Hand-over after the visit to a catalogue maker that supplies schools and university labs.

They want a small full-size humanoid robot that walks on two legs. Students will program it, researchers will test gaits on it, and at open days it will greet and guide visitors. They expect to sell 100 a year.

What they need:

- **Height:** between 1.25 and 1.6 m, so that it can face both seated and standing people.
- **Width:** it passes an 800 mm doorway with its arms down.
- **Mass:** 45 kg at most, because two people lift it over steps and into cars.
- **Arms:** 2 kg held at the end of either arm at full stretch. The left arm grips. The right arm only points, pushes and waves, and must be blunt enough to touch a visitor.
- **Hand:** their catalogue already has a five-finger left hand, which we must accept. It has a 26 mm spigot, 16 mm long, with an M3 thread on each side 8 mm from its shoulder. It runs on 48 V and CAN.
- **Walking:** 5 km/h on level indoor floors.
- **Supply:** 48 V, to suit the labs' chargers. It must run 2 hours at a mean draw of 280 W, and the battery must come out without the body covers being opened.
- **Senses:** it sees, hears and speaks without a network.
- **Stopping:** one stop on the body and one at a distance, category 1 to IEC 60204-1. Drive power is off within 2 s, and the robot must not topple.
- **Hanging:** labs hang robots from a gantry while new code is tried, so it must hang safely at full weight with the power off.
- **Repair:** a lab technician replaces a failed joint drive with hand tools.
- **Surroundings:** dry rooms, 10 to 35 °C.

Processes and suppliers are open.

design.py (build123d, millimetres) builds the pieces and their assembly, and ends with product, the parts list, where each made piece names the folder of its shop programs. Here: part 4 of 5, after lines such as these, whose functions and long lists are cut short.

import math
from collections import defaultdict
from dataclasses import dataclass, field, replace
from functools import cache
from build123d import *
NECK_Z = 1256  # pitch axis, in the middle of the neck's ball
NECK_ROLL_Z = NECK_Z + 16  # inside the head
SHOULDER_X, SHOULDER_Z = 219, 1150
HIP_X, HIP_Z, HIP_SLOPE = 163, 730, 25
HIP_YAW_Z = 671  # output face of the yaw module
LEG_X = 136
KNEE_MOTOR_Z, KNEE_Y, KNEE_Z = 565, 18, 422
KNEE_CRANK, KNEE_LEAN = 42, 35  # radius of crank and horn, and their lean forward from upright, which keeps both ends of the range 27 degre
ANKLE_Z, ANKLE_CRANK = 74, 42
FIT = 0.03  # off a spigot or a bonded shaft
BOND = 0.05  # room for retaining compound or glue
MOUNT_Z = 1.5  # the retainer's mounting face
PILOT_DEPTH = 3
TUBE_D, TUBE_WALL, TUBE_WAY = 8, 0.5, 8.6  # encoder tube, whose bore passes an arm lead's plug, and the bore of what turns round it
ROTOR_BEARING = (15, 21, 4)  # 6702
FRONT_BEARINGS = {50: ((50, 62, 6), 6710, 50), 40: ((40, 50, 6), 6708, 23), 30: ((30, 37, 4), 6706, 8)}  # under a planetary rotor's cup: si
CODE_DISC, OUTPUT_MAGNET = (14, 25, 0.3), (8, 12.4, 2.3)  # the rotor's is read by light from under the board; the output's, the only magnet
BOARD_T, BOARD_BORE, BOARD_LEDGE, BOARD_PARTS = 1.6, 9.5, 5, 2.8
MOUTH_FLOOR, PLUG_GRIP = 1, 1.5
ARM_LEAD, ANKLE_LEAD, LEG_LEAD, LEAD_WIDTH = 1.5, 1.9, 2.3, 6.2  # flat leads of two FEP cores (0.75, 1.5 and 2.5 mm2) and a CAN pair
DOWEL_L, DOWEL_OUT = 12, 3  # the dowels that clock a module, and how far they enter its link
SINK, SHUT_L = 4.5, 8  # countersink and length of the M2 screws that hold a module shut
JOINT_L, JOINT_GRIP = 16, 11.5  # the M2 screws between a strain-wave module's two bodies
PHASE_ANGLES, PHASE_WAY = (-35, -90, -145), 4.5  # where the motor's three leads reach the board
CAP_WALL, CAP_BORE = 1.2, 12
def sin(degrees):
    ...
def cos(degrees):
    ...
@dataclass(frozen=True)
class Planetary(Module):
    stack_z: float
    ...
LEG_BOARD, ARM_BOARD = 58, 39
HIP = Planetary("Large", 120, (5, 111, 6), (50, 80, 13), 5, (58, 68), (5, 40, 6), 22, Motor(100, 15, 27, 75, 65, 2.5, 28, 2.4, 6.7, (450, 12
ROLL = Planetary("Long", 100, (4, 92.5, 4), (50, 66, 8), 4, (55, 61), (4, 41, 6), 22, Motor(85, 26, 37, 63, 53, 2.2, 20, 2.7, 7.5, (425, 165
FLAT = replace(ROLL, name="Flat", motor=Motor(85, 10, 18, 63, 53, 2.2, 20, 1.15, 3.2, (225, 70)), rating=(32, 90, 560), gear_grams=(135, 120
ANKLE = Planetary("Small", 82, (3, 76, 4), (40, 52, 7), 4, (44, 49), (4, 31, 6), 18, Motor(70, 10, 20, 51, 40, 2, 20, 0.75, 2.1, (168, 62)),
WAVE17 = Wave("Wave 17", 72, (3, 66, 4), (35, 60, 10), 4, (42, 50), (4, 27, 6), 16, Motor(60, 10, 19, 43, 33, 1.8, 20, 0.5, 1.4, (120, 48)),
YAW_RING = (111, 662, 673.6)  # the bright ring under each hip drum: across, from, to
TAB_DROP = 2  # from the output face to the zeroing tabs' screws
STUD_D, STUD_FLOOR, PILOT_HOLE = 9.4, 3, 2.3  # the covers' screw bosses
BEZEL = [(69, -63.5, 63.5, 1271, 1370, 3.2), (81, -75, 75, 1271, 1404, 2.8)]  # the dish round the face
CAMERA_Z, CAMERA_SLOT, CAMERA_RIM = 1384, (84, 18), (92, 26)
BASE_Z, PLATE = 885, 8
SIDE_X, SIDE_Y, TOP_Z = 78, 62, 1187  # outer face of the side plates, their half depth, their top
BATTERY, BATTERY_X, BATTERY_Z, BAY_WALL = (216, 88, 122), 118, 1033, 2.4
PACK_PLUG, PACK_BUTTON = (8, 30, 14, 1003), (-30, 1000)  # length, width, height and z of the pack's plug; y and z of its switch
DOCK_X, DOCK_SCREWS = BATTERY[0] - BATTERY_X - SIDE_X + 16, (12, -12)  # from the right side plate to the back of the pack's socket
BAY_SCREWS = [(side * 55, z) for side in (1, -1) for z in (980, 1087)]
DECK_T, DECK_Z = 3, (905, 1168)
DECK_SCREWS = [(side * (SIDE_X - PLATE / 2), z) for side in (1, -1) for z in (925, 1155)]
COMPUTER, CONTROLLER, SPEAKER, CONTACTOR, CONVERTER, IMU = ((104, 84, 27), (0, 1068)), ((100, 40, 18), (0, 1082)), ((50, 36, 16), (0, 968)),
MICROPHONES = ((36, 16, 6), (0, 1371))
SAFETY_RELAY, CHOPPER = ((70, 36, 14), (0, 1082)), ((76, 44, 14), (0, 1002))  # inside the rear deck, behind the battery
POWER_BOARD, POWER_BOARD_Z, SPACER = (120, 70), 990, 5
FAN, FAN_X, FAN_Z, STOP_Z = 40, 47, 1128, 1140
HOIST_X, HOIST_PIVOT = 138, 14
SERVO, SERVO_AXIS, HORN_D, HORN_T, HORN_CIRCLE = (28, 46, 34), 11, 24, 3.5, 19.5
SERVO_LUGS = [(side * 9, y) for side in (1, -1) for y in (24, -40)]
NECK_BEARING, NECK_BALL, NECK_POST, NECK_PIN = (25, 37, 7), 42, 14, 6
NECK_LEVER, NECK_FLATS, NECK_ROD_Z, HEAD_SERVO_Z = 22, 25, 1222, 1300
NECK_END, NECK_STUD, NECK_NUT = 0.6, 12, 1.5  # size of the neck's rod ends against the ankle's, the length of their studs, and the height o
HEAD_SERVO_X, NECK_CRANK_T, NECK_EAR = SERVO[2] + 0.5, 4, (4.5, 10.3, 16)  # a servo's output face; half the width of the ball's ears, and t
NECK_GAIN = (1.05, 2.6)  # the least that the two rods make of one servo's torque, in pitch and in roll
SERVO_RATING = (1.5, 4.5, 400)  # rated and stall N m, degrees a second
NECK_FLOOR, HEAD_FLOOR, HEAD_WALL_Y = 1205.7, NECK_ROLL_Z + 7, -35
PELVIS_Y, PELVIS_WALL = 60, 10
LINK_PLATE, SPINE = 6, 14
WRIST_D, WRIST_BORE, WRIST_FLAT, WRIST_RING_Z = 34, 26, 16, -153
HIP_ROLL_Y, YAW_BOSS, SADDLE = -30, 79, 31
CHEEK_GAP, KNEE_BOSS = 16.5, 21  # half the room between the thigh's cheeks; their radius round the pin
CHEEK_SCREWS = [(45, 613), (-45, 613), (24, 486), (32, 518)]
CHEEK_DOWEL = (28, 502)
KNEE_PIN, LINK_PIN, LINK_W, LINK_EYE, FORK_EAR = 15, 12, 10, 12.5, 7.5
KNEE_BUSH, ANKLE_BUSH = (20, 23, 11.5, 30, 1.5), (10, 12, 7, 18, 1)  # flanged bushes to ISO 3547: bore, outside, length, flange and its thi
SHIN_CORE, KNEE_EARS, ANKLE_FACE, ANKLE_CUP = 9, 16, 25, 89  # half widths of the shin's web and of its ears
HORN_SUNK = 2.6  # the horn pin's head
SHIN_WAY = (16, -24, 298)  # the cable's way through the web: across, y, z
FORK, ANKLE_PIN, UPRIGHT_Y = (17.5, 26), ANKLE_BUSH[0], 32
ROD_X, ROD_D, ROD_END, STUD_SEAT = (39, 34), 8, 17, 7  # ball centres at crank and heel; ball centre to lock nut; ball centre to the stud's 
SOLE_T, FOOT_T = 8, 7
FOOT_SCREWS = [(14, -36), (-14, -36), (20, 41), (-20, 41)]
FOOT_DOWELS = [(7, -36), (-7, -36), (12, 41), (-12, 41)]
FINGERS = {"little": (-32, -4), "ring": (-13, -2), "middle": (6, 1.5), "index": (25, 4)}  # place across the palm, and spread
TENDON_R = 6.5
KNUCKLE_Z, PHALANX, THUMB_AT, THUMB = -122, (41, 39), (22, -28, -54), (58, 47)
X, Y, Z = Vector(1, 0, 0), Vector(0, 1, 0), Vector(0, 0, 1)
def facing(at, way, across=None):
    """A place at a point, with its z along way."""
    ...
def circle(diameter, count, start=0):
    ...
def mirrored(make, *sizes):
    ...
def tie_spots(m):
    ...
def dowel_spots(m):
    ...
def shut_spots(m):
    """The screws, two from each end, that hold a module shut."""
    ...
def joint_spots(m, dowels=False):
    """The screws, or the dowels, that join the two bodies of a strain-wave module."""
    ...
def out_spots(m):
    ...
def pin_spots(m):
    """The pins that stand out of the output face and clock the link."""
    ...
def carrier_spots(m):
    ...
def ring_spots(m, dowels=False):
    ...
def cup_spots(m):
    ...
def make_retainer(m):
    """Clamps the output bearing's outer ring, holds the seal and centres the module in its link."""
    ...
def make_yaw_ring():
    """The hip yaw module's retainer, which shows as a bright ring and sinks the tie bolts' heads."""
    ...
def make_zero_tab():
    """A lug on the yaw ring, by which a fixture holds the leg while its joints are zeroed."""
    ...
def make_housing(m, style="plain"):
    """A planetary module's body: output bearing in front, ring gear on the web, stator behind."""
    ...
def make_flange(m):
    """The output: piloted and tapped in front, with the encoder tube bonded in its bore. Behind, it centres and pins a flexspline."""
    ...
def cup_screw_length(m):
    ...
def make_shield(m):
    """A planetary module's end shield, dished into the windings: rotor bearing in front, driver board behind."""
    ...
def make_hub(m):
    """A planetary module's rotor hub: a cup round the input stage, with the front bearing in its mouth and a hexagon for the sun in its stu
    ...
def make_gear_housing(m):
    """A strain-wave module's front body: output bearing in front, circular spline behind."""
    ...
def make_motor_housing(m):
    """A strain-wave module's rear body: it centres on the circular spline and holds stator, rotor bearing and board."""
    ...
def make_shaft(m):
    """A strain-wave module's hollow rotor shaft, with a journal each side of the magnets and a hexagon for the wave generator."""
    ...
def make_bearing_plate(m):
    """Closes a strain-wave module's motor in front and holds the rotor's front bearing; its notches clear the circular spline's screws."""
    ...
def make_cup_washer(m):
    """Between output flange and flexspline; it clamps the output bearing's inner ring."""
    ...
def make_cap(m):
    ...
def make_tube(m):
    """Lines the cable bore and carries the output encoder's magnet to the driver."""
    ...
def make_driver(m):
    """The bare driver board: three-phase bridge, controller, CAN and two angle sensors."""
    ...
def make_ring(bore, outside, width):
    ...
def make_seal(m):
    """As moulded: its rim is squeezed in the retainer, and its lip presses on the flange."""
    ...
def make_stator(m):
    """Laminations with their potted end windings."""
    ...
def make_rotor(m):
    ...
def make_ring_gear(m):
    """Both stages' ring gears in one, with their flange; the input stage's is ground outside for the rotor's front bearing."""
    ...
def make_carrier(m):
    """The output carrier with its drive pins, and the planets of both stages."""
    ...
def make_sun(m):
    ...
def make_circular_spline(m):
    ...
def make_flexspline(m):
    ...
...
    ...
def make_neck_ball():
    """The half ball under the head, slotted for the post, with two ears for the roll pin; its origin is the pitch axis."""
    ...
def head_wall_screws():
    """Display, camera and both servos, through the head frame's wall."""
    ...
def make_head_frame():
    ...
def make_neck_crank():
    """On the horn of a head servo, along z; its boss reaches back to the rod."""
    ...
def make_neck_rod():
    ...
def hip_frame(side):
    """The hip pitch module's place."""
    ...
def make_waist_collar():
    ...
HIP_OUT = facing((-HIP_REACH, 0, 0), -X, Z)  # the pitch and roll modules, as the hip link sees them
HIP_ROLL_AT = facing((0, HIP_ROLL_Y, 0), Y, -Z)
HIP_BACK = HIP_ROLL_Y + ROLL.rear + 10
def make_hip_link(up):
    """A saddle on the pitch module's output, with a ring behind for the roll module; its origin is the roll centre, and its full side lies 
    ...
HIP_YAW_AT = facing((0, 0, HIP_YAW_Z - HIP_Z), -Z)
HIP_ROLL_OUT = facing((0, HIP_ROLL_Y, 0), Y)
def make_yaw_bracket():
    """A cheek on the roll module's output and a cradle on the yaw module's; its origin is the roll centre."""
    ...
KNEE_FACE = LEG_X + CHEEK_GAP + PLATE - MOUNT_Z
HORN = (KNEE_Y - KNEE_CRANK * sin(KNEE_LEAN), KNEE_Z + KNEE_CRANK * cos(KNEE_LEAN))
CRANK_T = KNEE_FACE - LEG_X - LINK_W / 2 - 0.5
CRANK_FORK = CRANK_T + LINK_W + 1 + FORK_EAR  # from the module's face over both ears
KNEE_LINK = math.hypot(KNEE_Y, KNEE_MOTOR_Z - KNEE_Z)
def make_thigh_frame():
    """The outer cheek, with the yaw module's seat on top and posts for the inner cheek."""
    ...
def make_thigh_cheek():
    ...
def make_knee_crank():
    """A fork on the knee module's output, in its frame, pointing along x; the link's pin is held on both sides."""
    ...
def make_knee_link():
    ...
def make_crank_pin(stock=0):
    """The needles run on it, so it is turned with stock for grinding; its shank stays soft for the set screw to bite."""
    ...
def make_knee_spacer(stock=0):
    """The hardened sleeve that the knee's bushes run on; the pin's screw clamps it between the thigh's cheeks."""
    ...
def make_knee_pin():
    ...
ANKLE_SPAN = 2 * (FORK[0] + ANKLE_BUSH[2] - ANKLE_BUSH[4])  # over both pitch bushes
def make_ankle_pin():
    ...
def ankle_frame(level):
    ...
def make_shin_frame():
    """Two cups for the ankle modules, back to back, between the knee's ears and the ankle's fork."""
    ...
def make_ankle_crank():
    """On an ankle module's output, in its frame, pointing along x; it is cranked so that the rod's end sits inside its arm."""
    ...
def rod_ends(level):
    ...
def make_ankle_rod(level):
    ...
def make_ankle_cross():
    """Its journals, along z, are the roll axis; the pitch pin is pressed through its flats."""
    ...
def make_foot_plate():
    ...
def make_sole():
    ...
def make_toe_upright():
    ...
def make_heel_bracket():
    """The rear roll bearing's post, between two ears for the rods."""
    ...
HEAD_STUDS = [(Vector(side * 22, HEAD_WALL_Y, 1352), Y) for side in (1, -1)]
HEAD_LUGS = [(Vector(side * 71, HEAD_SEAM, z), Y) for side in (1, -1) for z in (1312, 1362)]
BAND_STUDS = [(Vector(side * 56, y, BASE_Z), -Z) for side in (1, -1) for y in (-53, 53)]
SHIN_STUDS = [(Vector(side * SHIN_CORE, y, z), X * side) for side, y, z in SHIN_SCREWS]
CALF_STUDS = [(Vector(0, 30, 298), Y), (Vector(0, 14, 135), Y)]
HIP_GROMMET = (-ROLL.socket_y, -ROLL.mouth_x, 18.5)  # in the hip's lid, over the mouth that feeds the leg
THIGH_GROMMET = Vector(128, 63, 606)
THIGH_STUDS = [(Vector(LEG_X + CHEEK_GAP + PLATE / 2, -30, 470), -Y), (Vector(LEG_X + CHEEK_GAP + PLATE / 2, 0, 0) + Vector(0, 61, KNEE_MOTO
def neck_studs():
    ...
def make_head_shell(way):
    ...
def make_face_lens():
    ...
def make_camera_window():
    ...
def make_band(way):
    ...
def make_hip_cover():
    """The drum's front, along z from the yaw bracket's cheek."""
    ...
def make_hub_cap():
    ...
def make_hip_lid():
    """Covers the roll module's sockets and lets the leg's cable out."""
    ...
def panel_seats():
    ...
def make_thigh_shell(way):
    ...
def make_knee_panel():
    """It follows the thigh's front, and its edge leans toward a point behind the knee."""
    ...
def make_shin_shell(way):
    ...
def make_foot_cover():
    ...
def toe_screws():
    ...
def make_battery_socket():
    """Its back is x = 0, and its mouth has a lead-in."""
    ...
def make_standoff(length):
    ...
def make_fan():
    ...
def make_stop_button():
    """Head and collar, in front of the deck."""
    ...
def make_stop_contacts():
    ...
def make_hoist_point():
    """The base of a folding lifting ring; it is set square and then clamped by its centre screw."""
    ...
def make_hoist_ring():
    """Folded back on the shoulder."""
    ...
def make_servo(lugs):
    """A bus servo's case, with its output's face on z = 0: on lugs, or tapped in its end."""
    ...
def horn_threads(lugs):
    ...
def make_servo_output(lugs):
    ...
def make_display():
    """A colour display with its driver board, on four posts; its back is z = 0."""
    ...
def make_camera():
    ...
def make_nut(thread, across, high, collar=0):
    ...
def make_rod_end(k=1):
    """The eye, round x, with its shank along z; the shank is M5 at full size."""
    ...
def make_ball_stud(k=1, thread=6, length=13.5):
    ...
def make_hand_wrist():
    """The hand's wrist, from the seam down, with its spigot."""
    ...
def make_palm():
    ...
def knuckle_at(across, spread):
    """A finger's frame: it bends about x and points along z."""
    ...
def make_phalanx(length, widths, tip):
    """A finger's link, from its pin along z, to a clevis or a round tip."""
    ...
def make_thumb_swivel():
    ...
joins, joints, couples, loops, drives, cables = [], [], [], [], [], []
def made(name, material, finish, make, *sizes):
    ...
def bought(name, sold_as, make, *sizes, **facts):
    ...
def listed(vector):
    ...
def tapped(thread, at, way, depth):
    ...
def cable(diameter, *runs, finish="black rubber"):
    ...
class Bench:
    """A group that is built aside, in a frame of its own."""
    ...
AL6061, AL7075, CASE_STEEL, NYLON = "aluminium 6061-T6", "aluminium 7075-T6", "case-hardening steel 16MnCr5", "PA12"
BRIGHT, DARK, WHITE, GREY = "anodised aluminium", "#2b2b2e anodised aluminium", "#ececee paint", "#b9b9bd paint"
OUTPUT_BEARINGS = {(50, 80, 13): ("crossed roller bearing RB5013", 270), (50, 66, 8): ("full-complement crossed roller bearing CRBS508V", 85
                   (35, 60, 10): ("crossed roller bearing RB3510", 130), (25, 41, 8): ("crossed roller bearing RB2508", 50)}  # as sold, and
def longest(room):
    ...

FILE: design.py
class Actuator(Bench):
    """One joint module, built up between the body that carries it and the body that it turns."""

    def __init__(self, name, m, frame, on, moves, output=None, style="plain", retainer=None, lead=0, free=0):
        super().__init__(name + " module", frame, on)
        self.output = output or frame  # the output's parts are clocked by the link that they turn
        self.m, self.joint, self.moves, self.spins, self.free = m, name, moves, name + " rotor", free
        n, o, planetary = m.name, m.motor, isinstance(m, Planetary)
        shared = "Medium" if m.d == ROLL.d else n  # the long and the flat module share their front end
        if planetary:
            housing = self.fit(made(f"{n} housing" if style == "plain" else f"{style.title()} housing", AL7075, BRIGHT, make_housing, m, style))
        else:
            housing = self.fit(made(f"{n} gear housing", AL7075, BRIGHT, make_gear_housing, m))
        (kind, grams), size = OUTPUT_BEARINGS[m.bearing], " x ".join(map(str, m.bearing))
        inner, outer = self.bearing(f"Output bearing {m.bearing[0]}x{m.bearing[1]}", f"{kind}, {size}", m.bearing, Pos(0, 0, m.nose), -Z, moves, grams=grams)
        self.flange = self.fit(made(f"{shared} flange", AL7075, "hard anodised aluminium", make_flange, m), way=-Z, body=moves, join=(inner, "press"))
        joins.append([outer, housing, "press"])
        self.retainer = self.fit(retainer or made(f"{shared} retainer", AL7075, BRIGHT, make_retainer, m), way=-Z, travel=20)
        self.shut(*((12, HIP_YAW_Z - YAW_RING[2]) if retainer else (SHUT_L, MOUNT_Z)), -Z)
        self.fit(bought(f"Lip seal {m.seal[0]}", f"lip seal {m.seal[0]} x {m.seal[1]} x 3, made to order", make_seal, m, material="rubber NBR", finish="black rubber", grams=round(m.seal[0] / 25, 1)), way=-Z, travel=15, join=(self.retainer, "press"))
        sold_as = f"frameless torque motor {o.d} x {o.stack}, bore {o.bore}, {o.torque} N m, {o.peak} N m peak, {m.rpm:.0f} rpm at 48 V"
        stator = bought(f"{n} stator", sold_as, make_stator, m, material="laminated silicon steel and copper", finish="copper", grams=o.grams[0])
        rotor = bought(f"{n} rotor", sold_as, make_rotor, m, material="steel ring with neodymium magnets", finish="nickel", grams=o.grams[1])
        self.housing = housing
        shaft, self.rear_body = self.planetary(housing, stator, rotor) if planetary else self.wave(housing, stator, rotor)
        tube = self.fit(made(f"{n} tube", AL6061, "aluminium", make_tube, m), Pos(0, 0, PILOT_DEPTH), Z, m.end + 5, moves, (self.flange, "glue"))
        track = bought("Code disc", f"reflective encoder disc {CODE_DISC[0]} x {CODE_DISC[1]} x {CODE_DISC[2]}, 868 lines and an index", make_ring, CODE_DISC[0] + FIT, *CODE_DISC[1:], material="stainless steel", finish="polished steel", grams=0.8)
        self.fit(track, Pos(0, 0, m.floor + 0.2), Z, 20, self.spins, (shaft, "glue"))
        leg = m.board == LEG_BOARD
        board = self.fit(made("Leg driver" if leg else "Arm driver", "FR4", "green", make_driver, m), Pos(0, 0, m.board_z), Z, 20)
        self.poles = "2 + 2 pole, 48 V, " + ("30 A, 60 A" if leg else "15 A, 30 A") + " for seconds, made to order"
        socket = bought("Leg socket" if leg else "Driver socket", f"twin keyed board socket, {self.poles}", make_socket, m, material="PA6-GF30", finish="black plastic", grams=2.8 if leg else 2)
        self.socket_at = Pos(0, m.socket_y, m.board_z + BOARD_T)
        self.socket = self.fit(socket, self.socket_at, Z, 15, join=(board, "solder"))
        self.screws(2, 6, [(*spot, m.board_z + BOARD_T) for spot in m.board_screws], Z)
        magnet = bought("Output magnet", "encoder ring magnet {} x {} x {}, magnetised across".format(*OUTPUT_MAGNET), make_ring, OUTPUT_MAGNET[0] + BOND, *OUTPUT_MAGNET[1:], material="neodymium", finish="nickel", grams=1.2)
        self.fit(magnet, Pos(0, 0, m.board_z + BOARD_T + 0.2), Z, 10, moves, (tube, "glue"))
        self.cap = self.fit(made(f"{n} cap", AL6061, BRIGHT, make_cap, m), way=Z, travel=25)
        self.shut(SHUT_L, m.rear, Z)
        if lead:  # the thickness of what runs through its bore
            grip = bought(f"Lead grip {lead:g}", f"slit strain-relief bush for a {CAP_BORE} mm hole and a {lead:g} mm lead", make_lead_grip, lead, material="PA6", finish="black plastic", grams=0.2)
            self.fit(grip, Pos(0, 0, m.end), Z, 5, join=(self.cap, "glue"))
        self.hinge(self.spins, on, self.spins, (0, 0, m.bearing_z), Z)
        start, z = max(o.gap_d / 2 + 1.3, m.phase_r), m.stack_z + o.stack + 2.8
        lead = [(start, z), ((start + 2 * m.phase_r) / 3, z + 0.4), (m.phase_r, z + 2.8), (m.phase_r, m.board_z + BOARD_T)]
        for angle in PHASE_ANGLES:
            cable(m.lead, self.run(*[(r * cos(angle), r * sin(angle), z) for r, z in lead]))

    def place(self, piece, at=Location(), body=None):
        return super().place(piece, self.frame.inverse() * self.output * at if body == self.moves else at, body)

    def shut(self, length, z, way):
        piece = bought(f"Countersunk screw M2x{length}", f"ISO10642 M2x{length}", make_sunk_screw, length, finish="blackened steel")
        self.step([self.place(piece, facing((*spot, z), way)) for spot in shut_spots(self.m)], way, length + 2)

    def rotor_bearing(self, bench, z, way, shaft):
        """Pressed on the shaft. Its outer ring slides into its seat, and is bonded there under a light preload."""
        inner, outer = bench.bearing("Rotor bearing", "ball bearing 6702, 15 x 21 x 4", ROTOR_BEARING, Pos(0, 0, z), way, self.spins, grams=3.6, travel=15)
        joins.append([inner, shaft, "press"])
        return outer

    def planetary(self, housing, stator, rotor):
        m, n = self.m, self.m.name
        sold_as = f"two-stage planetary reducer, hollow component set {m.stages[0]}, {m.ratio} to 1, {m.rating[0]} N m, {m.rating[1]} N m peak"
        steel = {"material": "case-hardening steel 16MnCr5", "finish": "grey steel"}
        self.dowels(m.dowel, 8, [(*spot, m.web - 6) for spot in ring_spots(m, dowels=True)], Z, housing)
        ring = self.place(bought(f"{n} ring gear", sold_as, make_ring_gear, m, grams=m.gear_grams[0], **steel))
        threads = [tapped(m.clamp, (*spot, m.back), Z, 7.2) for spot in carrier_spots(m)]
        carrier = self.place(bought(f"{n} planet carrier", sold_as, make_carrier, m, grams=m.gear_grams[1], threads=threads, **steel), body=self.moves)
        sun = self.place(bought(f"{n} sun", sold_as, make_sun, m, grams=m.gear_grams[2], **steel), body=self.spins)
        self.step([ring, carrier, sun], Z, m.end + 10)
        self.screws(m.ring_screws[0], longest(m.ring_t + m.bearing[2] - 1), [(*spot, m.web + m.ring_t) for spot in ring_spots(m)], Z, button=True)
        self.screws(m.clamp, 14, [(*spot, m.back - 8) for spot in carrier_spots(m)], -Z, body=self.moves)
        size, number, grams = FRONT_BEARINGS[m.stages[1]]
        inner, outer = self.bearing(f"Cup bearing {number}", "ball bearing {}, {} x {} x {}".format(number, *size), size, Pos(0, 0, m.front_z), Z, self.body, self.spins, grams=grams, travel=40)
        joins.append([inner, ring, "press"])
        self.stator = self.fit(stator, Pos(0, 0, m.stack_z), Z, 50, join=(housing, "glue"))
        cup = Bench(self.joint + " motor", self.frame, self.spins)
        hub = cup.fit(made(f"{n} hub", "steel C45", "blackened steel", make_hub, m), join=(sun, "glue", outer, "glue"))
        self.rotor = cup.fit(rotor, Pos(0, 0, m.stack_z), Z, 40, join=(hub, "glue"))
        cup.body = self.body
        rear = self.rotor_bearing(cup, m.bearing_z, Z, hub)
        self.take(cup, Z, 50)
        self.fit(made(f"{n} shield", AL6061, BRIGHT, make_shield, m), way=Z, travel=25, join=(rear, "glue"))
        self.mesh = ([sun, carrier], m.ratio)
        return hub, housing

    def wave(self, gear_housing, stator, rotor):
        m, n = self.m, self.m.name
        sold_as = f"strain wave reducer, large-bore cup component set {m.size}, {m.ratio} to 1, {m.rating[0]} N m"
        steel = {"material": "alloy steel", "finish": "bright steel"}
        self.dowels(m.pin, 8, [(*pin_spots(m)[0], 4)], -Z, self.flange, self.moves)
        self.dowels(m.pin, 8, [(*spot, m.back - 3.7) for spot in circle(*m.cup_dowels)], Z, self.flange, self.moves)
        self.fit(made(f"{n} cup washer", "stainless steel 304", "stainless steel", make_cup_washer, m), Pos(0, 0, m.back), Z, 40, self.moves)
        cup = self.fit(bought(f"{n} flexspline", sold_as, make_flexspline, m, grams=m.gear_grams[1], **steel), way=Z, body=self.moves)
        self.screws(m.cup_screws[0], cup_screw_length(m), [(*spot, m.cup_z + 3) for spot in cup_spots(m)], Z, body=self.moves)
        self.dowels(m.dowel, 8, [(*spot, m.web - 4) for spot in ring_spots(m, dowels=True)], Z, gear_housing)
        self.fit(bought(f"{n} circular spline", sold_as, make_circular_spline, m, grams=m.gear_grams[0], **steel), way=Z, travel=20)
        self.screws(m.ring_screws[0], longest(m.spline[0] + 6), [(*spot, m.spline_end) for spot in ring_spots(m)], Z, button=True)
        self.dowels(m.dowel, DOWEL_L, [(*spot, m.joint_z - DOWEL_L / 2) for spot in joint_spots(m, dowels=True)], Z, gear_housing)
        spindle = Bench(self.joint + " spindle", self.frame, self.body)
        shaft = spindle.fit(made(f"{n} shaft", AL7075, BRIGHT, make_shaft, m), body=self.spins)
        self.rotor = spindle.fit(rotor, Pos(0, 0, m.stack_z), -Z, 40, self.spins, (shaft, "glue"))
        rear, front = self.rotor_bearing(spindle, m.bearing_z, Z, shaft), self.rotor_bearing(spindle, m.front_z, -Z, shaft)
        motor = Bench(self.joint + " motor", self.frame, self.body)
        housing = motor.fit(made(f"{n} motor housing", AL6061, BRIGHT, make_motor_housing, m), join=(rear, "glue"))
        self.stator = motor.fit(stator, Pos(0, 0, m.stack_z), -Z, 40, join=(housing, "glue"))
        motor.take(spindle, -Z, 40)
        motor.fit(made(f"{n} bearing plate", AL6061, BRIGHT, make_bearing_plate, m), way=-Z, travel=20, join=(front, "glue", housing, "glue"))
        generator = motor.fit(bought(f"{n} wave generator", sold_as, make_wave_generator, m, grams=m.gear_grams[2], **steel), way=-Z, travel=20, body=self.spins, join=(shaft, "glue"))
        self.take(motor, Z, 20)
        self.screws(2, JOINT_L, [(*spot, m.joint_z + JOINT_GRIP) for spot in joint_spots(m)], Z, sunk=20)
        self.mesh = ([generator, cup], -m.ratio)
        return shaft, housing

    def plug(self, mouth, thickness, toward=None):
        """A lead's way out of the plug in one mouth of the twin socket: straight, or round a bend of three thicknesses toward an angle."""
        m, radius = self.m, 3.05 * thickness
        start = Vector(mouth * m.mouth_x, m.socket_y, m.board_z + BOARD_T + m.mouth[2] + PLUG_GRIP)
        if toward is None:
            return self.run(start, start + Z * radius)
        return self.run(*[start + (Vector(cos(toward), sin(toward)) * (1 - cos(a)) + Z * sin(a)) * radius for a in range(0, 91, 30)])

    def through(self, mouth, thickness):
        """From a plug, over in two bends, and through the cap's grip down the bore to the output."""
        m, radius = self.m, 3.05 * thickness
        top, out = m.board_z + BOARD_T + m.mouth[2] + PLUG_GRIP, Vector(mouth * m.mouth_x, m.socket_y).normalized()
        down = [(out * (1 - cos(a)) + Z * sin(a)) * radius + Z * top for a in range(90, -1, -30)]
        return self.plug(mouth, thickness, math.degrees(math.atan2(-out.Y, -out.X))) + self.run(*down, (0, 0, top - 4)) + self.bore()

    def bore(self):
        return self.run((0, 0, self.m.board_z)) + self.run((0, 0, 8), (0, 0, 0), body=self.moves)

    def turns(self, span, axis, carried=False, driven=True):
        """Lists the module's joint, about an axis of the product, with its gearing and drive; a carried module rides on the link that moves."""
        sense = 1 if Vector(axis).dot(Plane(self.frame).z_dir) > 0 else -1
        self.hinge(self.joint, *((self.moves, self.body) if carried else (self.body, self.moves)), (0, 0, self.m.nose), Z * sense, span)
        couples.append({"follows": self.spins, "drive": self.joint, "ratio": self.mesh[1] * sense * (-1 if carried else 1), "between": self.mesh[0], "unit": True})
        if driven:
            self.drives(self.joint)

    def drives(self, joint, gain=1, **words):
        rated, peak, speed = self.m.rating
        drives.append({"joint": joint, "by": [self.stator, self.rotor], "rated": round(rated * gain, 1), "peak": round(peak * gain, 1), "speed": speed, "brake": False, **words})

    def tie(self, bench, front, depth):
        """The tie bolts, into a link that is depth thick at the module's front or rear, and then the plugs."""
        m, at = self.m, bench.frame.inverse() * self.frame
        bench.screws(m.ties[0], longest(m.rear - MOUNT_Z - m.sunk + depth), [(*spot, m.rear - m.sunk if front else MOUNT_Z + m.sunk) for spot in tie_spots(m)], Z if front else -Z, at=at, body=self.body)
        # A plug is held by a detent
        facts, size = {"material": "PA6-GF30", "finish": "black plastic"}, "Leg" if m.board == LEG_BOARD else "Arm"
        plugs = [(bought("Angled plug", f"twin keyed plug, right-angle, {self.poles}", make_angled_plug, m, grams=8, **facts), 0)] if m is HIP else [
            (bought(f"{size} bus terminator", f"CAN terminator plug, 120 ohm, {size.lower()} size", make_plug, m, grams=0.3, **facts) if mouth == self.free else
             bought(f"{size} plug", f"keyed plug, {self.poles}", make_plug, m, grams=1.5 if size == "Leg" else 0.6, **facts), mouth) for mouth in (1, -1)]
        for piece, mouth in plugs:
            bench.fit(piece, at * self.socket_at * Pos(mouth * m.mouth_x, 0), Plane(at).z_dir, 20 if m is HIP else 6, self.body, (self.socket, "press"))

    def mount(self, bench, way, travel, front, depth):
        """Gives it the dowels that take its torque into a link at its front or rear, and bolts it there."""
        m = self.m
        z = MOUNT_Z - DOWEL_OUT + DOWEL_L if front else m.rear + DOWEL_OUT - DOWEL_L
        self.dowels(m.dowel, DOWEL_L, [(*spot, z) for spot in dowel_spots(m)], -Z if front else Z, self.housing if front else self.rear_body)
        bench.take(self, way, travel)
        self.tie(bench, front, depth)

    def carry(self, bench, grip, lined=None):
        """The screws that hold a link on the output face, and a bush if the link's cable bore is to be lined."""
        m, at = self.m, bench.frame.inverse() * self.output
        bench.screws(m.out[0], longest(grip + min(2.4 * m.out[0], m.back - 1.5)), [(*spot, -grip) for spot in out_spots(m)], -Z, at=at, body=self.moves)
        if lined:
            bench.bush(m.cable_bore, grip + PILOT_DEPTH, at * facing((0, 0, -grip), -Z), lined, self.moves)


def cover(name, make, *sizes, finish=WHITE):
    return made(name, NYLON, finish, make, *sizes)


def sided(side, name, material, finish, make, *sizes):
    return made(f"Left {name}", material, finish, make, *sizes) if side > 0 else made(f"Right {name}", material, finish, mirrored, make, *sizes)


def build_torso():
    """The frame from the waist collar to the shoulder beam, with its modules and electronics."""
    b = Bench("torso", Location(), "torso")
    b.fit(made("Base plate", AL6061, BRIGHT, make_base_plate))
    waist = Actuator("waist", FLAT, WAIST_AT, "torso", "pelvis", lead=TUBE_D - 2 * TUBE_WALL, free=1)
    waist.turns((-90, 90), Z, carried=True)
    waist.mount(b, Z, 20, True, PLATE + 0.5)
    plates = {side: Pos(side * SIDE_X, 0) * Rot(0, 0, 90 - 90 * side) for side in (1, -1)}
    for at in plates.values():
        b.fit(made("Side plate", AL7075, BRIGHT, make_side_plate), at, Z, 60)
    b.screws(4, 12, [(*spot, BASE_Z + 4.2) for spot in BASE_SCREWS], -Z)
    b.unit("Contactor", "DC contactor 48 V 100 A, 48 V coil with economiser, precharge and a fused 5 A tap", CONTACTOR, facing((-SIDE_X, 0, 0), -X, -Y), 160, finish="black plastic", thick=PLATE)
    b.unit("Converter", "DC-DC converter 36-60 V to 12 V, 150 W, isolated", CONVERTER, facing((SIDE_X, 0, 0), X, Y), 110, 6, thick=PLATE)
    shoulders = {}
    for side, name in ((1, "left"), (-1, "right")):
        at = facing((side * SHOULDER_FACE, 0, SHOULDER_Z), -X * side, Z * side)
        shoulders[side] = module = Actuator(f"{name} shoulder pitch", WAVE17, at, "torso", f"{name} shoulder", lead=ARM_LEAD)
        module.turns((-170, 170), -X)
        module.mount(b, X * side, 60, False, PLATE + 0.5)
    b.take(build_neck(), Z, 60)
    b.screws(4, 12, [(*spot, TOP_Z + 3.8) for spot in TOP_SCREWS], Z)
    b.fit(cover("Battery guide", make_battery_guide, finish="black plastic"), plates[1], X, 20)
    dock = Bench("battery dock", plates[-1], "torso")
    dock.fit(cover("Battery dock", make_battery_dock, finish="black plastic"))
    socket = bought("Battery socket", "blind-mate battery socket, 2 poles of 80 A and 2 for signals, floating contacts", make_battery_socket, material="PA6-GF30", finish="black plastic", grams=18,
                    threads=[tapped(3, (0, y, 0), -X, 6) for y in DOCK_SCREWS])
    dock.fit(socket, Pos(DOCK_X, 0, PACK_PLUG[3]), -X, 20)
    dock.screws(3, 10, [(DOCK_X + 5, y, PACK_PLUG[3]) for y in DOCK_SCREWS], X, button=True)
    b.take(dock, -X, 20)
    b.screws(4, 10, [(-SIDE_X - 3, y, z) for y, z in BAY_SCREWS], -X, button=True)
    standoff = bought("Door standoff", "hexagon standoff M4 x 37, male and female", make_standoff, BATTERY_X - SIDE_X - 3, material="aluminium", finish="aluminium", grams=4,
                      threads=[tapped(4, (0, 0, BATTERY_X - SIDE_X - 3), -Z, 12), {**tapped(4, (0, 0, 0), -Z, 10), "male": True}])
    b.step([b.place(standoff, facing((SIDE_X + 3, y, z), X)) for y, z in BAY_SCREWS], X, 50)
    front, rear = facing((0, -SIDE_Y, 0), -Y, X), facing((0, SIDE_Y, 0), Y, -X)
    deck = Bench("rear deck", rear, "torso")
    deck.fit(made("Rear deck", "aluminium 5052-H32", "aluminium", make_deck, True))
    stop, thread = "latching mushroom stop switch M22, 2 NC 10 A, contacts on its fixing ring", {"d": 22, "pitch": 1.5, "from": [0, 0, -DECK_T], "to": [0, 0, -DECK_T - 8]}
    deck.fit(bought("Stop button", stop, make_stop_button, material="PC", finish="#c0281e plastic", grams=25, threads=[{**thread, "male": True}]), Pos(0, STOP_Z, DECK_T), Z, 20)
    deck.fit(bought("Stop contacts", stop, make_stop_contacts, material="PA6", finish="black plastic", grams=30, threads=[{**thread, "male": False}]), Pos(0, STOP_Z, DECK_T), -Z, 20)
    inside = Rot(0, 180, 0)
    deck.unit("Safety relay", "two-channel safety relay with radio stop receiver, 48 V, latching, 2 contacts of 6 A that open after 1.5 s", SAFETY_RELAY, inside, 70, finish="#e0b400 plastic")
    deck.unit("Brake chopper", "shunt regulator with its 2 ohm resistor, on at 57 V, 28 A, 1 kJ a stop, 20 W mean", (CHOPPER[0], (0, -CHOPPER[1][1])), inside * Rot(0, 0, 180), 120)
    b.take(deck, Y, 60)
    b.fit(made("Front deck", "aluminium 5052-H32", "aluminium", make_deck, False), front, -Y)
    for at in (front, rear):
        b.screws(4, 10, [(*spot, DECK_T) for spot in DECK_SCREWS], Z, button=True, at=at)
    front, rear = front * Pos(0, 0, DECK_T), rear * Pos(0, 0, DECK_T)
    b.unit("AI computer", "embedded AI computer, 100 TOPS, 12 V 25 W, with Ethernet and wireless links", COMPUTER, front, 420, 14)
    b.unit("Speaker", "boxed speaker with amplifier, 12 V 5 W", SPEAKER, front, 60, finish="black plastic")
    b.unit("Motion controller", "real-time motion controller, 5 CAN FD buses, Ethernet, 12 V 10 W", CONTROLLER, rear, 190, 12)
    spacer = bought("Board spacer", f"nylon spacer 3.2 x 6 x {SPACER}", make_ring, 3.2, 6, SPACER, material="PA6", finish="white plastic", grams=0.1)
    b.step([b.place(spacer, rear * Pos(*spot)) for spot in power_board_screws()], Y, 20)
    b.fit(made("Power board", "FR4", "green", make_power_board), rear * Pos(0, POWER_BOARD_Z, SPACER), Y, 30)
    b.screws(3, 10, [(*spot, SPACER + BOARD_T) for spot in power_board_screws()], Z, button=True, at=rear)
    fan = bought("Fan", "axial fan 40 x 40 x 10, 12 V 1 W, 11 m3/h", make_fan, material="PBT-GF30", finish="black plastic", grams=15)
    b.step([b.place(fan, rear * Pos(side * FAN_X, FAN_Z)) for side in (1, -1)], Y, 20)
    b.screws(3, 14, [(*spot, 10) for spot in fan_screws()], Z, button=True, at=rear)
    for way, part in ((-Y, "front"), (Y, "rear")):
        b.steps.append({"put": [b.place(cover(f"Waist band {part}", make_band, way, finish=GREY))], "path": [[0, 0, -2], listed(way * 100)]})
    b.screws(3, 10, [at + way * STUD_FLOOR for at, way in BAND_STUDS], -Z, button=True)
    waist.carry(b, 7, b.fit(made("Waist collar", AL7075, "polished aluminium", make_waist_collar), WAIST_AT, -Z, 20, "pelvis"))
    return b, waist, shoulders


def servo(bench, name, lugs, at, case_body, output_body):
    sold_as = f"bus servo 28 x 46 x 34, {'on lugs' if lugs else 'tapped in its end'}, 12 V, {SERVO_RATING[0]} N m, {SERVO_RATING[1]} N m stall"
    ends = [] if lugs else [tapped(3, (0, SERVO[1] - SERVO_AXIS, z), -Y, 6) for z in (-7, 7 - SERVO[2])]
    case = bench.place(bought(f"{name} servo", sold_as, make_servo, lugs, material="aluminium", finish="black plastic", grams=74, threads=ends), at, case_body)
    horn = bench.place(bought(f"{name} servo output", sold_as, make_servo_output, lugs, material="steel", finish="steel", grams=8, threads=[tapped(2.5, *spot, HORN_T - 0.2) for spot in horn_threads(lugs)]), at, output_body)
    return [case, horn]


def build_neck():
    """The shoulder beam with the yaw servo and the neck's turning base."""
    b = Bench("shoulder beam", Location(), "torso")
    plate = b.fit(made("Top plate", AL6061, BRIGHT, make_top_plate))
    inner, outer = b.bearing("Neck bearing", "BEARING 6805", NECK_BEARING, Pos(0, 0, TOP_Z + 1), Z, "neck")
    motor = servo(b, "Yaw", True, Pos(0, 0, TOP_Z) * Rot(0, 0, 180), "torso", "neck")
    b.step(motor, -Z, 20)
    b.screws(3, 8, [(*spot, TOP_Z - 2.5) for spot in SERVO_LUGS], -Z, button=True)
    b.fit(made("Neck base", AL6061, "polished aluminium", make_neck_base), way=Z, travel=20, body="neck", join=(inner, "press"))
    joins.append([outer, plate, "press"])
    b.screws(2.5, 18, [(*spot, NECK_FLOOR) for spot in circle(HORN_CIRCLE, 4, 45)], Z, body="neck")
    sold_as, steel = "folding lifting ring for an M6 screw, 100 kg", {"material": "stainless steel", "finish": "stainless steel"}
    for side, name in ((1, "left hoist ring"), (-1, "right hoist ring")):
        at = Pos(side * HOIST_X, 0, TOP_Z + PLATE)
        b.step([b.place(bought("Hoist point", sold_as, make_hoist_point, grams=11, **steel), at), b.place(bought("Hoist ring", sold_as, make_hoist_ring, grams=8, **steel), at * Pos(0, 0, HOIST_PIVOT), name)], Z, 15)
        b.hinge(name, "torso", name, local(at, (0, 0, HOIST_PIVOT)), X, slack=True)
    b.screws(6, 12, [(side * HOIST_X, 0, TOP_Z + PLATE + 5) for side in (1, -1)], Z)
    b.hinge("neck yaw", "torso", "neck", (0, 0, TOP_Z + 4), Z, (-60, 60))
    drives.append({"joint": "neck yaw", "by": motor, "rated": SERVO_RATING[0], "peak": SERVO_RATING[1], "speed": SERVO_RATING[2]})
    return b


def build_head(robot):
    """The ball pitches on the neck's post and the head rolls on the ball. Two servos in the head push against the neck through two rods: together to nod, against each other to tilt."""
    b = Bench("head", Location(), "head")
    frame = b.fit(made("Head frame", AL6061, BRIGHT, make_head_frame))
    b.fit(made("Neck ball", AL6061, "polished aluminium", make_neck_ball), Pos(0, 0, NECK_Z), -Z, 20, "neck ball")
    b.dowels(4, 32, [(0, -NECK_EAR[2], NECK_ROLL_Z)], Y, frame)
    display, camera, fixing = head_wall_screws()
    sides, motors = ((1, "left"), (-1, "right")), {}
    for side, name in sides:
        motors[side] = servo(b, "Pitch", False, facing((side * HEAD_SERVO_X, 0, HEAD_SERVO_Z), X * side, Z * side), "head", f"{name} neck crank")
        b.step(motors[side], Y, 40)
    b.screws(3, 8, [(x, HEAD_WALL_Y - 3, z) for x, z in fixing], -Y, button=True)
    wall = facing((0, HEAD_WALL_Y - 5, 0), -Y, X)
    b.fit(bought("Display", "5 inch colour display with driver board, 12 V 3 W", make_display, material="glass", finish="black plastic", grams=130, threads=[tapped(3, (x, z - 1321, 0), Z, 7) for x, z in display]), wall * Pos(0, 1321), -Y)
    b.fit(bought("Depth camera", "stereo depth camera 90 x 25 x 24, USB 3, 5 V 2 W", make_camera, material="aluminium", finish="black plastic", grams=75, threads=[tapped(3, (x, 0, 0), Z, 6) for x, _ in camera]), wall * Pos(0, CAMERA_Z), -Y)
    b.screws(3, 10, [(x, HEAD_WALL_Y, z) for x, z in display + camera], Y, button=True)
    b.unit("Microphone array", "four-microphone array, USB, 5 V", MICROPHONES, facing((0, HEAD_WALL_Y, 0), Y, -X), 12, finish="black plastic")
    robot.take(b, Z, 50)
    robot.fit(bought("Neck pin", f"ISO2338 {NECK_PIN}x40", make_dowel, NECK_PIN, 40), facing((-20, 0, NECK_Z), X), X, 50, "neck", ("Neck base-1", "press"))
    robot.hinge("neck pitch", "neck", "neck ball", (0, 0, NECK_Z), X, (-30, 30))
    robot.hinge("neck roll", "neck ball", "head", (0, 0, NECK_ROLL_Z), Y, (-15, 15))
    for side, joint, other, gain in ((1, "neck pitch", "neck roll", NECK_GAIN[0]), (-1, "neck roll", "neck pitch", NECK_GAIN[1])):
        drives.append({"joint": joint, "with": other, "by": motors[side], "rated": round(SERVO_RATING[0] * gain, 2), "peak": round(SERVO_RATING[1] * gain, 2), "speed": 220})
    sold_as, seat_x, nut_z = "studded rod end, M3 shank, M3 stud, 25 degrees of tilt", NECK_END * STUD_SEAT, NECK_END * ROD_END
    eye = bought("Neck rod end", sold_as, make_rod_end, NECK_END, material="steel", finish="zinc steel", grams=2.4, threads=[{**tapped(3, (0, 0, 13 * NECK_END), Z, nut_z), "male": True}])
    stud = bought("Neck rod end stud", sold_as, make_ball_stud, NECK_END, 3, NECK_STUD, material="bearing steel", finish="chrome", grams=2.2, threads=[{**tapped(3, (0, 0, seat_x), Z, NECK_STUD), "male": True}])
    for side, name in sides:
        link, crank, out = f"{name} neck rod", f"{name} neck crank", X * side
        foot, top = Vector(side * NECK_ROD_X, NECK_LEVER, NECK_ROD_Z), Vector(side * NECK_ROD_X, NECK_LEVER, HEAD_SERVO_Z)
        rod_bench = Bench(link, Location(), link)
        rod_bench.fit(made("Neck rod", AL6061, "polished aluminium", make_neck_rod), Pos(foot + Z * (nut_z + NECK_NUT)))
        for end, inward, way, body in ((top, -Z, out, crank), (foot, Z, -out, "neck")):
            rod_bench.fit(bought("Neck lock nut", "ISO4035 M3", make_nut, 3, 5.5, NECK_NUT), facing(end + inward * nut_z, inward), -inward, 10)
            rod_bench.step([rod_bench.place(eye, facing(end, inward)), rod_bench.place(stud, facing(end, way), body)], -inward, 20)
        robot.take(rod_bench, out, 20)
        at = facing((side * (HEAD_SERVO_X + HORN_T), 0, HEAD_SERVO_Z), out, Y)
        robot.fit(made("Neck crank", AL6061, BRIGHT, make_neck_crank), at, out, 15, crank)
        robot.screws(2.5, 5, [(*spot, 2) for spot in circle(HORN_CIRCLE, 2, 90)], Z, body=crank, at=at)
        robot.fit(bought("Neck stud nut", "ISO4032 M3", make_nut, 3, 5.5, 2.4), at * Pos(NECK_LEVER, 0, NECK_CRANK_T), out, 8, crank)
        robot.hinge(crank, "head", crank, (side * HEAD_SERVO_X, 0, HEAD_SERVO_Z), X)
        joints.append({"name": link, "type": "ball", "on": crank, "moves": link, "at": listed(top), "axis": [0, 0, 1]})
        loops.append({"between": [link, "neck"], "type": "ball", "at": listed(foot)})
    robot.fit(cover("Head rear shell", make_head_shell, Y), way=Y, travel=130, body="head")
    robot.studs(HEAD_STUDS, "head")
    face = robot.fit(cover("Head front shell", make_head_shell, -Y), way=-Y, body="head")
    robot.tapping([at + way * STUD_FLOOR for at, way in HEAD_LUGS], Y, "head")
    robot.fit(made("Face lens", "acrylic", "#141416 plastic", make_face_lens), facing((0, -BEZEL[0][0], 0), -Y, X), -Y, 20, "head", (face, "glue"))
    robot.fit(made("Camera window", "acrylic", "#141416 plastic", make_camera_window), facing((0, -BEZEL[0][0] - 8, CAMERA_Z), -Y, X), -Y, 20, "head", (face, "glue"))

def build_shin(name, side):
    """Shin, ankle and foot; both legs have the same."""
    shin, cross, foot = f"{name} shin", f"{name} ankle cross", f"{name} foot"
    b = Bench(shin, Pos(side * LEG_X, 0), shin)
    frame = b.fit(made("Shin frame", AL7075, WHITE, make_shin_frame))
    b.bush(SHIN_WAY[0], 2 * SHIN_CORE, facing((SHIN_CORE, *SHIN_WAY[1:]), X), frame)
    modules, levels = {}, (("upper", -X), ("lower", X))
    for level, way in levels:
        at = b.frame * ankle_frame(level)
        modules[level] = module = Actuator(f"{name} {level} ankle crank", ANKLE, at * Rot(0, 0, 180), shin, f"{name} {level} crank", at * Rot(0, 0, 30), free=-(level == "lower"))
        module.turns(None, X, driven=False)
        module.mount(b, way, 60, False, 2 * ANKLE_FACE - ANKLE.rear + 1.5)
    for way in (X, -X):
        b.flanged("Knee bush", KNEE_BUSH, facing((way.X * (KNEE_EARS - KNEE_BUSH[4]), KNEE_Y, KNEE_Z), -way), frame, 11)
    b.fit(made("Knee spacer", CASE_STEEL, "ground steel", make_knee_spacer), facing((0, KNEE_Y, KNEE_Z), X), -X, 35, f"{name} thigh")
    link = Bench(f"{name} knee link", b.frame * facing((0, *HORN), X, (0, -KNEE_Y, KNEE_MOTOR_Z - KNEE_Z)), f"{name} knee link")
    bar = link.fit(made("Knee link", AL7075, BRIGHT, make_knee_link))
    needle = bought("Needle bearing", "full-complement drawn cup needle bearing HN1210, 12 x 16 x 10", make_ring, LINK_PIN + 0.05, LINK_PIN + 4, LINK_W, material="bearing steel", finish="ground steel", grams=5.3)
    for x in (0, KNEE_LINK):
        link.fit(needle, Pos(x, 0, -LINK_W / 2), Z, 15, join=(bar, "press"))
    b.take(link, Z, 40)
    b.fit(made("Crank pin", CASE_STEEL, "ground steel", make_crank_pin), facing((KNEE_EARS - HORN_SUNK, *HORN), X), X, 40, join=(frame, "press"))
    b.fit(cover("Shin front shell", make_shin_shell, -Y), way=-Y, travel=70)
    b.studs(SHIN_STUDS)
    b.fit(cover("Shin rear shell", make_shin_shell, Y), way=Y, travel=70)
    b.studs(CALF_STUDS)

    def upright(piece, make, way):
        bench = Bench(f"{name} {piece.lower()}", b.frame, foot)
        holder = bench.fit(made(piece, AL7075, "polished aluminium", make))
        bench.flanged("Ankle bush", ANKLE_BUSH, facing(Vector(0, 0, ANKLE_Z) + way * UPRIGHT_Y, way), holder, 3)
        bench.dowels(3, 8, [(x, y, SOLE_T + FOOT_T + 4.5) for x, y in FOOT_DOWELS if y * way.Y > 0], -Z, holder)
        return bench

    for way in (X, -X):
        b.flanged("Ankle bush", ANKLE_BUSH, facing(Vector(0, 0, ANKLE_Z) + way * FORK[0], way), frame, 3)
    journal = b.fit(made("Ankle cross", "alloy steel 42CrMo4", "zinc steel", make_ankle_cross), facing((0, 0, ANKLE_Z), Y), -Z, 40, cross)
    reach = ANKLE_SPAN / 2 + 0.15
    b.fit(made("Ankle pin", "alloy steel 42CrMo4", "zinc steel", make_ankle_pin), facing((reach, 0, ANKLE_Z), X), X, 60, cross, (journal, "press"))
    b.fit(bought("Ankle washer", "large washer M5, 5.3 x 15 x 1.2", make_ring, 5.3, 15, 1.2, material="steel", finish="zinc steel", grams=1.4), facing((-reach, 0, ANKLE_Z), -X), -X, 15, cross)
    b.screws(5, 10, [(-reach - 1.2, 0, ANKLE_Z)], -X, button=True, body=cross)
    b.take(upright("Toe upright", make_toe_upright, -Y), -Y, 20)
    heel_bench, nut = upright("Heel bracket", make_heel_bracket, Y), bought("Stud nut", "ISO7040 M6", make_nut, 6, 10, 5.2, 1.8)
    sold_as = "studded rod end, M5 shank, M6 stud, 25 degrees of tilt"
    eye = bought("Rod end", sold_as, make_rod_end, material="steel", finish="zinc steel", grams=11, threads=[{**tapped(5, (0, 0, 13), Z, ROD_END), "male": True}])
    stud = bought("Rod end stud", sold_as, make_ball_stud, material="bearing steel", finish="chrome", grams=10, threads=[{**tapped(6, (0, 0, STUD_SEAT), Z, 13.5), "male": True}])
    for level, way in levels:
        link, crank, (top, heel) = f"{name} {level} rod", modules[level].moves, rod_ends(level)
        along = (top - heel).normalized()
        rod_bench = Bench(link, b.frame, link)
        rod_bench.fit(made(f"{'Long' if level == 'upper' else 'Short'} ankle rod", AL7075, "polished aluminium", make_ankle_rod, level), facing(heel + along * (ROD_END + 2.7), along))
        for end, inward, body in ((top, -along, crank), (heel, along, foot)):
            rod_bench.fit(bought("Lock nut", "ISO4035 M5", make_nut, 5, 8, 2.7), facing(end + inward * ROD_END, inward), -inward, 10)
            rod_bench.step([rod_bench.place(eye, facing(end, inward)), rod_bench.place(stud, facing(end, way), body)], -inward, 20)
        heel_bench.steps += [{"group": link, "steps": rod_bench.steps}, {"put": ["@" + link], "path": [listed(-way * 14), [0, 60, 0]]}]
        heel_bench.fit(nut, facing(heel + way * (STUD_SEAT + 5.5), way), way, 12)
        joints.append({"name": link, "type": "ball", "on": crank, "moves": link, "at": b.point(top), "axis": listed(along)})
        loops.append({"between": [link, foot], "type": "ball", "at": b.point(heel)})
    b.take(heel_bench, Y, 60)
    for level, way in levels:  # each crank goes onto its module and its rod's stud together
        b.fit(made("Ankle crank", AL7075, "polished aluminium", make_ankle_crank), ankle_frame(level), way, 25, modules[level].moves)
        modules[level].carry(b, 11)
        b.fit(nut, facing(rod_ends(level)[0] + way * (STUD_SEAT + 5), way), way, 12, modules[level].moves)
    plate = b.fit(made("Foot plate", AL7075, "polished aluminium", make_foot_plate), way=-Z, travel=20, body=foot)
    b.screws(5, 14, [(*spot, SOLE_T + 3) for spot in FOOT_SCREWS], -Z, button=True, body=foot)
    b.fit(cover("Foot cover", make_foot_cover, finish="#3c3c40 paint"), way=-Y, travel=120, body=foot)
    b.tapping([(*spot, SOLE_T + 4) for spot in toe_screws()], -Z, foot)
    b.fit(made("Sole", "rubber NR", "black rubber", make_sole), way=-Z, travel=20, body=foot, join=(plate, "glue"))
    b.hinge(f"{name} ankle pitch", shin, cross, (0, 0, ANKLE_Z), X, (-30, 40))
    b.hinge(f"{name} ankle roll", cross, foot, (0, 0, ANKLE_Z), Y, (-20, 20))
    modules["upper"].drives(f"{name} ankle pitch", 2, **{"with": f"{name} ankle roll"})  # both motors push together to pitch, and against each other to roll
    modules["lower"].drives(f"{name} ankle roll", 2 * ROD_X[1] / ANKLE_CRANK, **{"with": f"{name} ankle pitch"})
    return b, modules


def build_leg(name, side):
    """From the yaw bracket down."""
    thigh, out, flip = f"{name} thigh", X * side, lambda at: Vector(side * at.X, at.Y, at.Z)
    b = Bench(f"{name} leg", Location(), thigh)
    frame = b.fit(sided(side, "thigh frame", AL7075, BRIGHT, make_thigh_frame))
    centre = Pos(side * HIP_X, 0, HIP_Z)
    yaw = Actuator(f"{name} hip yaw", FLAT, facing((side * HIP_X, 0, HIP_YAW_Z), -Z, Y * -side), thigh, f"{name} yaw bracket", centre * HIP_YAW_AT, retainer=made("Hip yaw ring", AL7075, "polished aluminium", make_yaw_ring))
    yaw.turns((-45, 45), Z * side, carried=True)
    yaw.mount(b, Z, 20, False, PLATE + 0.5)
    for way in (X, -X):
        tab = facing((side * HIP_X + way.X * YAW_RING[0] / 2, 0, HIP_YAW_Z - TAB_DROP), way, Z)
        b.fit(made("Zero tab", "aluminium 5052-H32", "aluminium", make_zero_tab), tab, way, 10)
        b.screws(4, 10, [(0, 0, 3)], Z, button=True, at=tab)
    face, lean = Vector(side * KNEE_FACE, 0, KNEE_MOTOR_Z), Vector(0, -sin(KNEE_LEAN), cos(KNEE_LEAN))
    knee = Actuator(f"{name} knee crank", HIP, facing(face, out, -Y * side), thigh, f"{name} knee crank", facing(face, out, lean), style="ribbed")
    knee.turns(None, X, driven=False)
    knee.mount(b, out, 80, True, PLATE)
    crank = b.fit(made("Knee crank", AL7075, BRIGHT, make_knee_crank), knee.output, -out, 50, knee.moves)
    knee.carry(b, CRANK_T - 6)
    shin, ankles = build_shin(name, side)
    forward = Vector(0, -cos(KNEE_LEAN), -sin(KNEE_LEAN))
    b.take(shin, forward, 120)  # its link slides into the crank's fork
    pin = Vector(side * LEG_X, 0, KNEE_MOTOR_Z) + lean * KNEE_CRANK
    eye = face - out * (CRANK_T + PLATE) / 2 + lean * KNEE_CRANK
    b.fit(made("Crank pin", CASE_STEEL, "ground steel", make_crank_pin), facing(face - out * CRANK_FORK + lean * KNEE_CRANK, -out), -out, 35, knee.moves, (crank, "press"))
    set_screw = bought("Set screw", "ISO4026 M4x6", make_set_screw, 4, 6, finish="blackened steel")
    b.fit(set_screw, facing(eye + forward * (LINK_PIN / 2 + 6), forward), forward, 10, knee.moves)
    inner, outer = LEG_X - CHEEK_GAP - LINK_PLATE, LEG_X + CHEEK_GAP + PLATE
    b.dowels(4, 10, [(side * (LEG_X - CHEEK_GAP + 6), *CHEEK_DOWEL)], -out, frame)
    b.fit(sided(side, "thigh cheek", AL7075, BRIGHT, make_thigh_cheek), way=-out, travel=30)  # the dowel and the knee pin place it
    b.fit(made("Knee pin", "alloy steel 42CrMo4", "zinc steel", make_knee_pin), facing((side * outer, KNEE_Y, KNEE_Z), out), out, 60)
    b.screws(5, 16, [(side * inner, y, z) for y, z in CHEEK_SCREWS], -out, button=True)
    b.fit(bought("Knee washer", "large washer M6, 6.4 x 18 x 1.6", make_ring, 6.4, 18, 1.6, material="steel", finish="zinc steel", grams=2.8), facing((side * inner, KNEE_Y, KNEE_Z), -out), -out, 15)
    b.screws(6, 12, [(side * (inner - 1.6), KNEE_Y, KNEE_Z)], -out, button=True)
    b.hinge(f"{name} knee", thigh, shin.body, (side * LEG_X, KNEE_Y, KNEE_Z), X, (0, 125))
    b.hinge(f"{name} knee link", knee.moves, f"{name} knee link", pin, X)
    loops.append({"between": [f"{name} knee link", shin.body], "at": [side * LEG_X, *HORN], "axis": [1, 0, 0]})
    knee.drives(f"{name} knee")
    for way, part in ((-Y, "front"), (Y, "rear")):
        b.fit(sided(side, f"thigh {part} shell", NYLON, WHITE, make_thigh_shell, way), way=way, travel=80)
        b.studs([(flip(at), flip(outward), *floor) for at, outward, *floor in THIGH_STUDS + neck_studs() if at.Y * way.Y > 0])
    b.grommet(facing(flip(THIGH_GROMMET), Y))
    b.fit(sided(side, "knee panel", NYLON, GREY, make_knee_panel), way=-Y)
    b.tapping([flip(at) - Y * 2 for at in panel_seats()], -Y)
    b.fit(made("Yaw bracket", AL7075, "polished aluminium", make_yaw_bracket), centre, Z, 20, yaw.moves)
    yaw.carry(b, 4.2)
    return b, {"yaw": yaw, "shin": shin, **ankles}


def build_hip(robot, name, side):
    hip, centre = f"{name} hip", Pos(side * HIP_X, 0, HIP_Z)
    link = centre * Rot(0, HIP_SLOPE if side > 0 else 180 - HIP_SLOPE, 0)
    pitch = Actuator(f"{name} hip pitch", HIP, hip_frame(side), "pelvis", hip, link * HIP_OUT, style="pocketed", lead=LEG_LEAD)
    pitch.turns((-30, 100), -X)
    outward = -Plane(pitch.frame).z_dir
    pitch.mount(robot, outward, 40, False, PELVIS_WALL + 0.5)
    saddle = Bench(f"{name} hip link", link, hip)
    saddle.bush(HIP.cable_bore, 4.5, HIP_OUT * Pos(0, 0, PILOT_DEPTH - 0.5), saddle.fit(made(f"{name.title()} hip link", AL7075, BRIGHT, make_hip_link, side)))
    robot.take(saddle, outward, 20)
    pitch.carry(robot, 6)
    roll = Actuator(f"{name} hip roll", ROLL, link * HIP_ROLL_AT, hip, f"{name} yaw bracket", centre * HIP_ROLL_OUT)
    roll.turns((-20, 45), -Y * side)
    roll.mount(robot, -Y, 90, False, 10)
    lid = link * facing((0, HIP_BACK, 0), Y)
    lid_bench = Bench(f"{name} hip lid", lid, hip)
    lid_bench.fit(cover("Hip lid", make_hip_lid))
    lid_bench.grommet(Pos(*HIP_GROMMET))
    robot.take(lid_bench, Y, 25)
    robot.screws(3, 10, [(0, v, STUD_FLOOR) for v in (42, -42)], Z, button=True, body=hip, at=lid)
    leg, modules = build_leg(name, side)
    robot.take(leg, -Y, 100)
    roll.carry(robot, 7.5)
    front = centre * facing((0, HIP_ROLL_Y - 12, 0), -Y)
    robot.fit(cover("Hip cover", make_hip_cover), front, -Y, 20, roll.moves)
    robot.fit(made("Hub cap", AL6061, "#8e8e92 anodised aluminium", make_hub_cap), front * Pos(0, 0, 7), -Y, 20, roll.moves)
    robot.screws(2.5, 14, [(*spot, 9.4) for spot in circle(21, 4)], Z, body=roll.moves, at=front)
    return {"pitch": pitch, "roll": roll, "link": Bench(name, link, hip), "thigh": leg, **modules}


def build_hand(arm, seam, body):
    """A bought hand: six drives in its palm; a tendon from the palm crosses each finger and curls its tip."""
    sold_as = "five-finger robot hand, left, with 6 servo actuators for 11 joints, 48 V, CAN"
    b = Bench("hand", seam, body)
    part = lambda name, make, *sizes, finish="polished steel", **facts: bought(name, sold_as, make, *sizes, material="aluminium", finish=finish, **facts)
    wrist = b.place(part("Hand wrist", make_hand_wrist, grams=110, threads=[tapped(3, (0, side * WRIST_BORE / 2, 8), -Y * side, 7) for side in (1, -1)]))
    palm = b.place(part("Palm", make_palm, finish=GREY, grams=290))
    names = [wrist, palm]

    def digit(name, on, parent, at, lengths, widths, span, bend):
        kind, tip_at = "Thumb" if name == "thumb" else "Finger", at * Pos(0, 0, lengths[0]) * Rot(bend, 0, 0)
        first = b.place(part(f"{kind} link", make_phalanx, lengths[0], widths[:2], False, finish="#77777c anodised aluminium", grams=12), at, name)
        tip = b.place(part(f"{kind} tip", make_phalanx, lengths[1], widths[1:], True, grams=8), tip_at, f"{name} tip")
        axis = -Plane(at).x_dir
        b.hinge(name, on, name, at.position, axis, span)
        b.hinge(f"{name} tip", name, f"{name} tip", tip_at.position, axis)
        couples.append({"follows": f"{name} tip", "drive": name, "ratio": 1, "cable": True})
        drives.append({"joint": name, "by": [parent, first], "rated": 0.4, "peak": 0.8, "speed": 150})
        tendon = lambda frame, body, *spots: b.run(*[local(frame, (0, side * TENDON_R, z)) for side, z in spots], body=body)
        crossing = [(2 * share - 1, 9 + share * (lengths[0] - 17)) for share in (0, 0.25, 0.75, 1)]
        cable(0.6, tendon(at, on, (-1, -7), (-1, -1)), tendon(at, name, (-1, 1), *crossing), tendon(tip_at, f"{name} tip", (1, 6), (1, 10)), finish="steel")
        names.extend([first, tip])

    for name, (across, spread) in FINGERS.items():
        digit(f"{name} finger", body, palm, knuckle_at(across, spread), PHALANX, (16, 15, 12), (0, 80), 0)
    swivel = b.place(part("Thumb swivel", make_thumb_swivel, grams=10), Pos(*THUMB_AT), "thumb swivel")
    b.hinge("thumb swivel", body, "thumb swivel", THUMB_AT, -Z, (0, 80))
    drives.append({"joint": "thumb swivel", "by": [palm, swivel], "rated": 0.4, "peak": 0.8, "speed": 150})
    digit("thumb", "thumb swivel", swivel, facing(THUMB_AT, (sin(64), 0, -cos(64)), -Y), THUMB, (29, 25, 16), (0, 35), -33)
    arm.step([*names, swivel], -Z, 25)
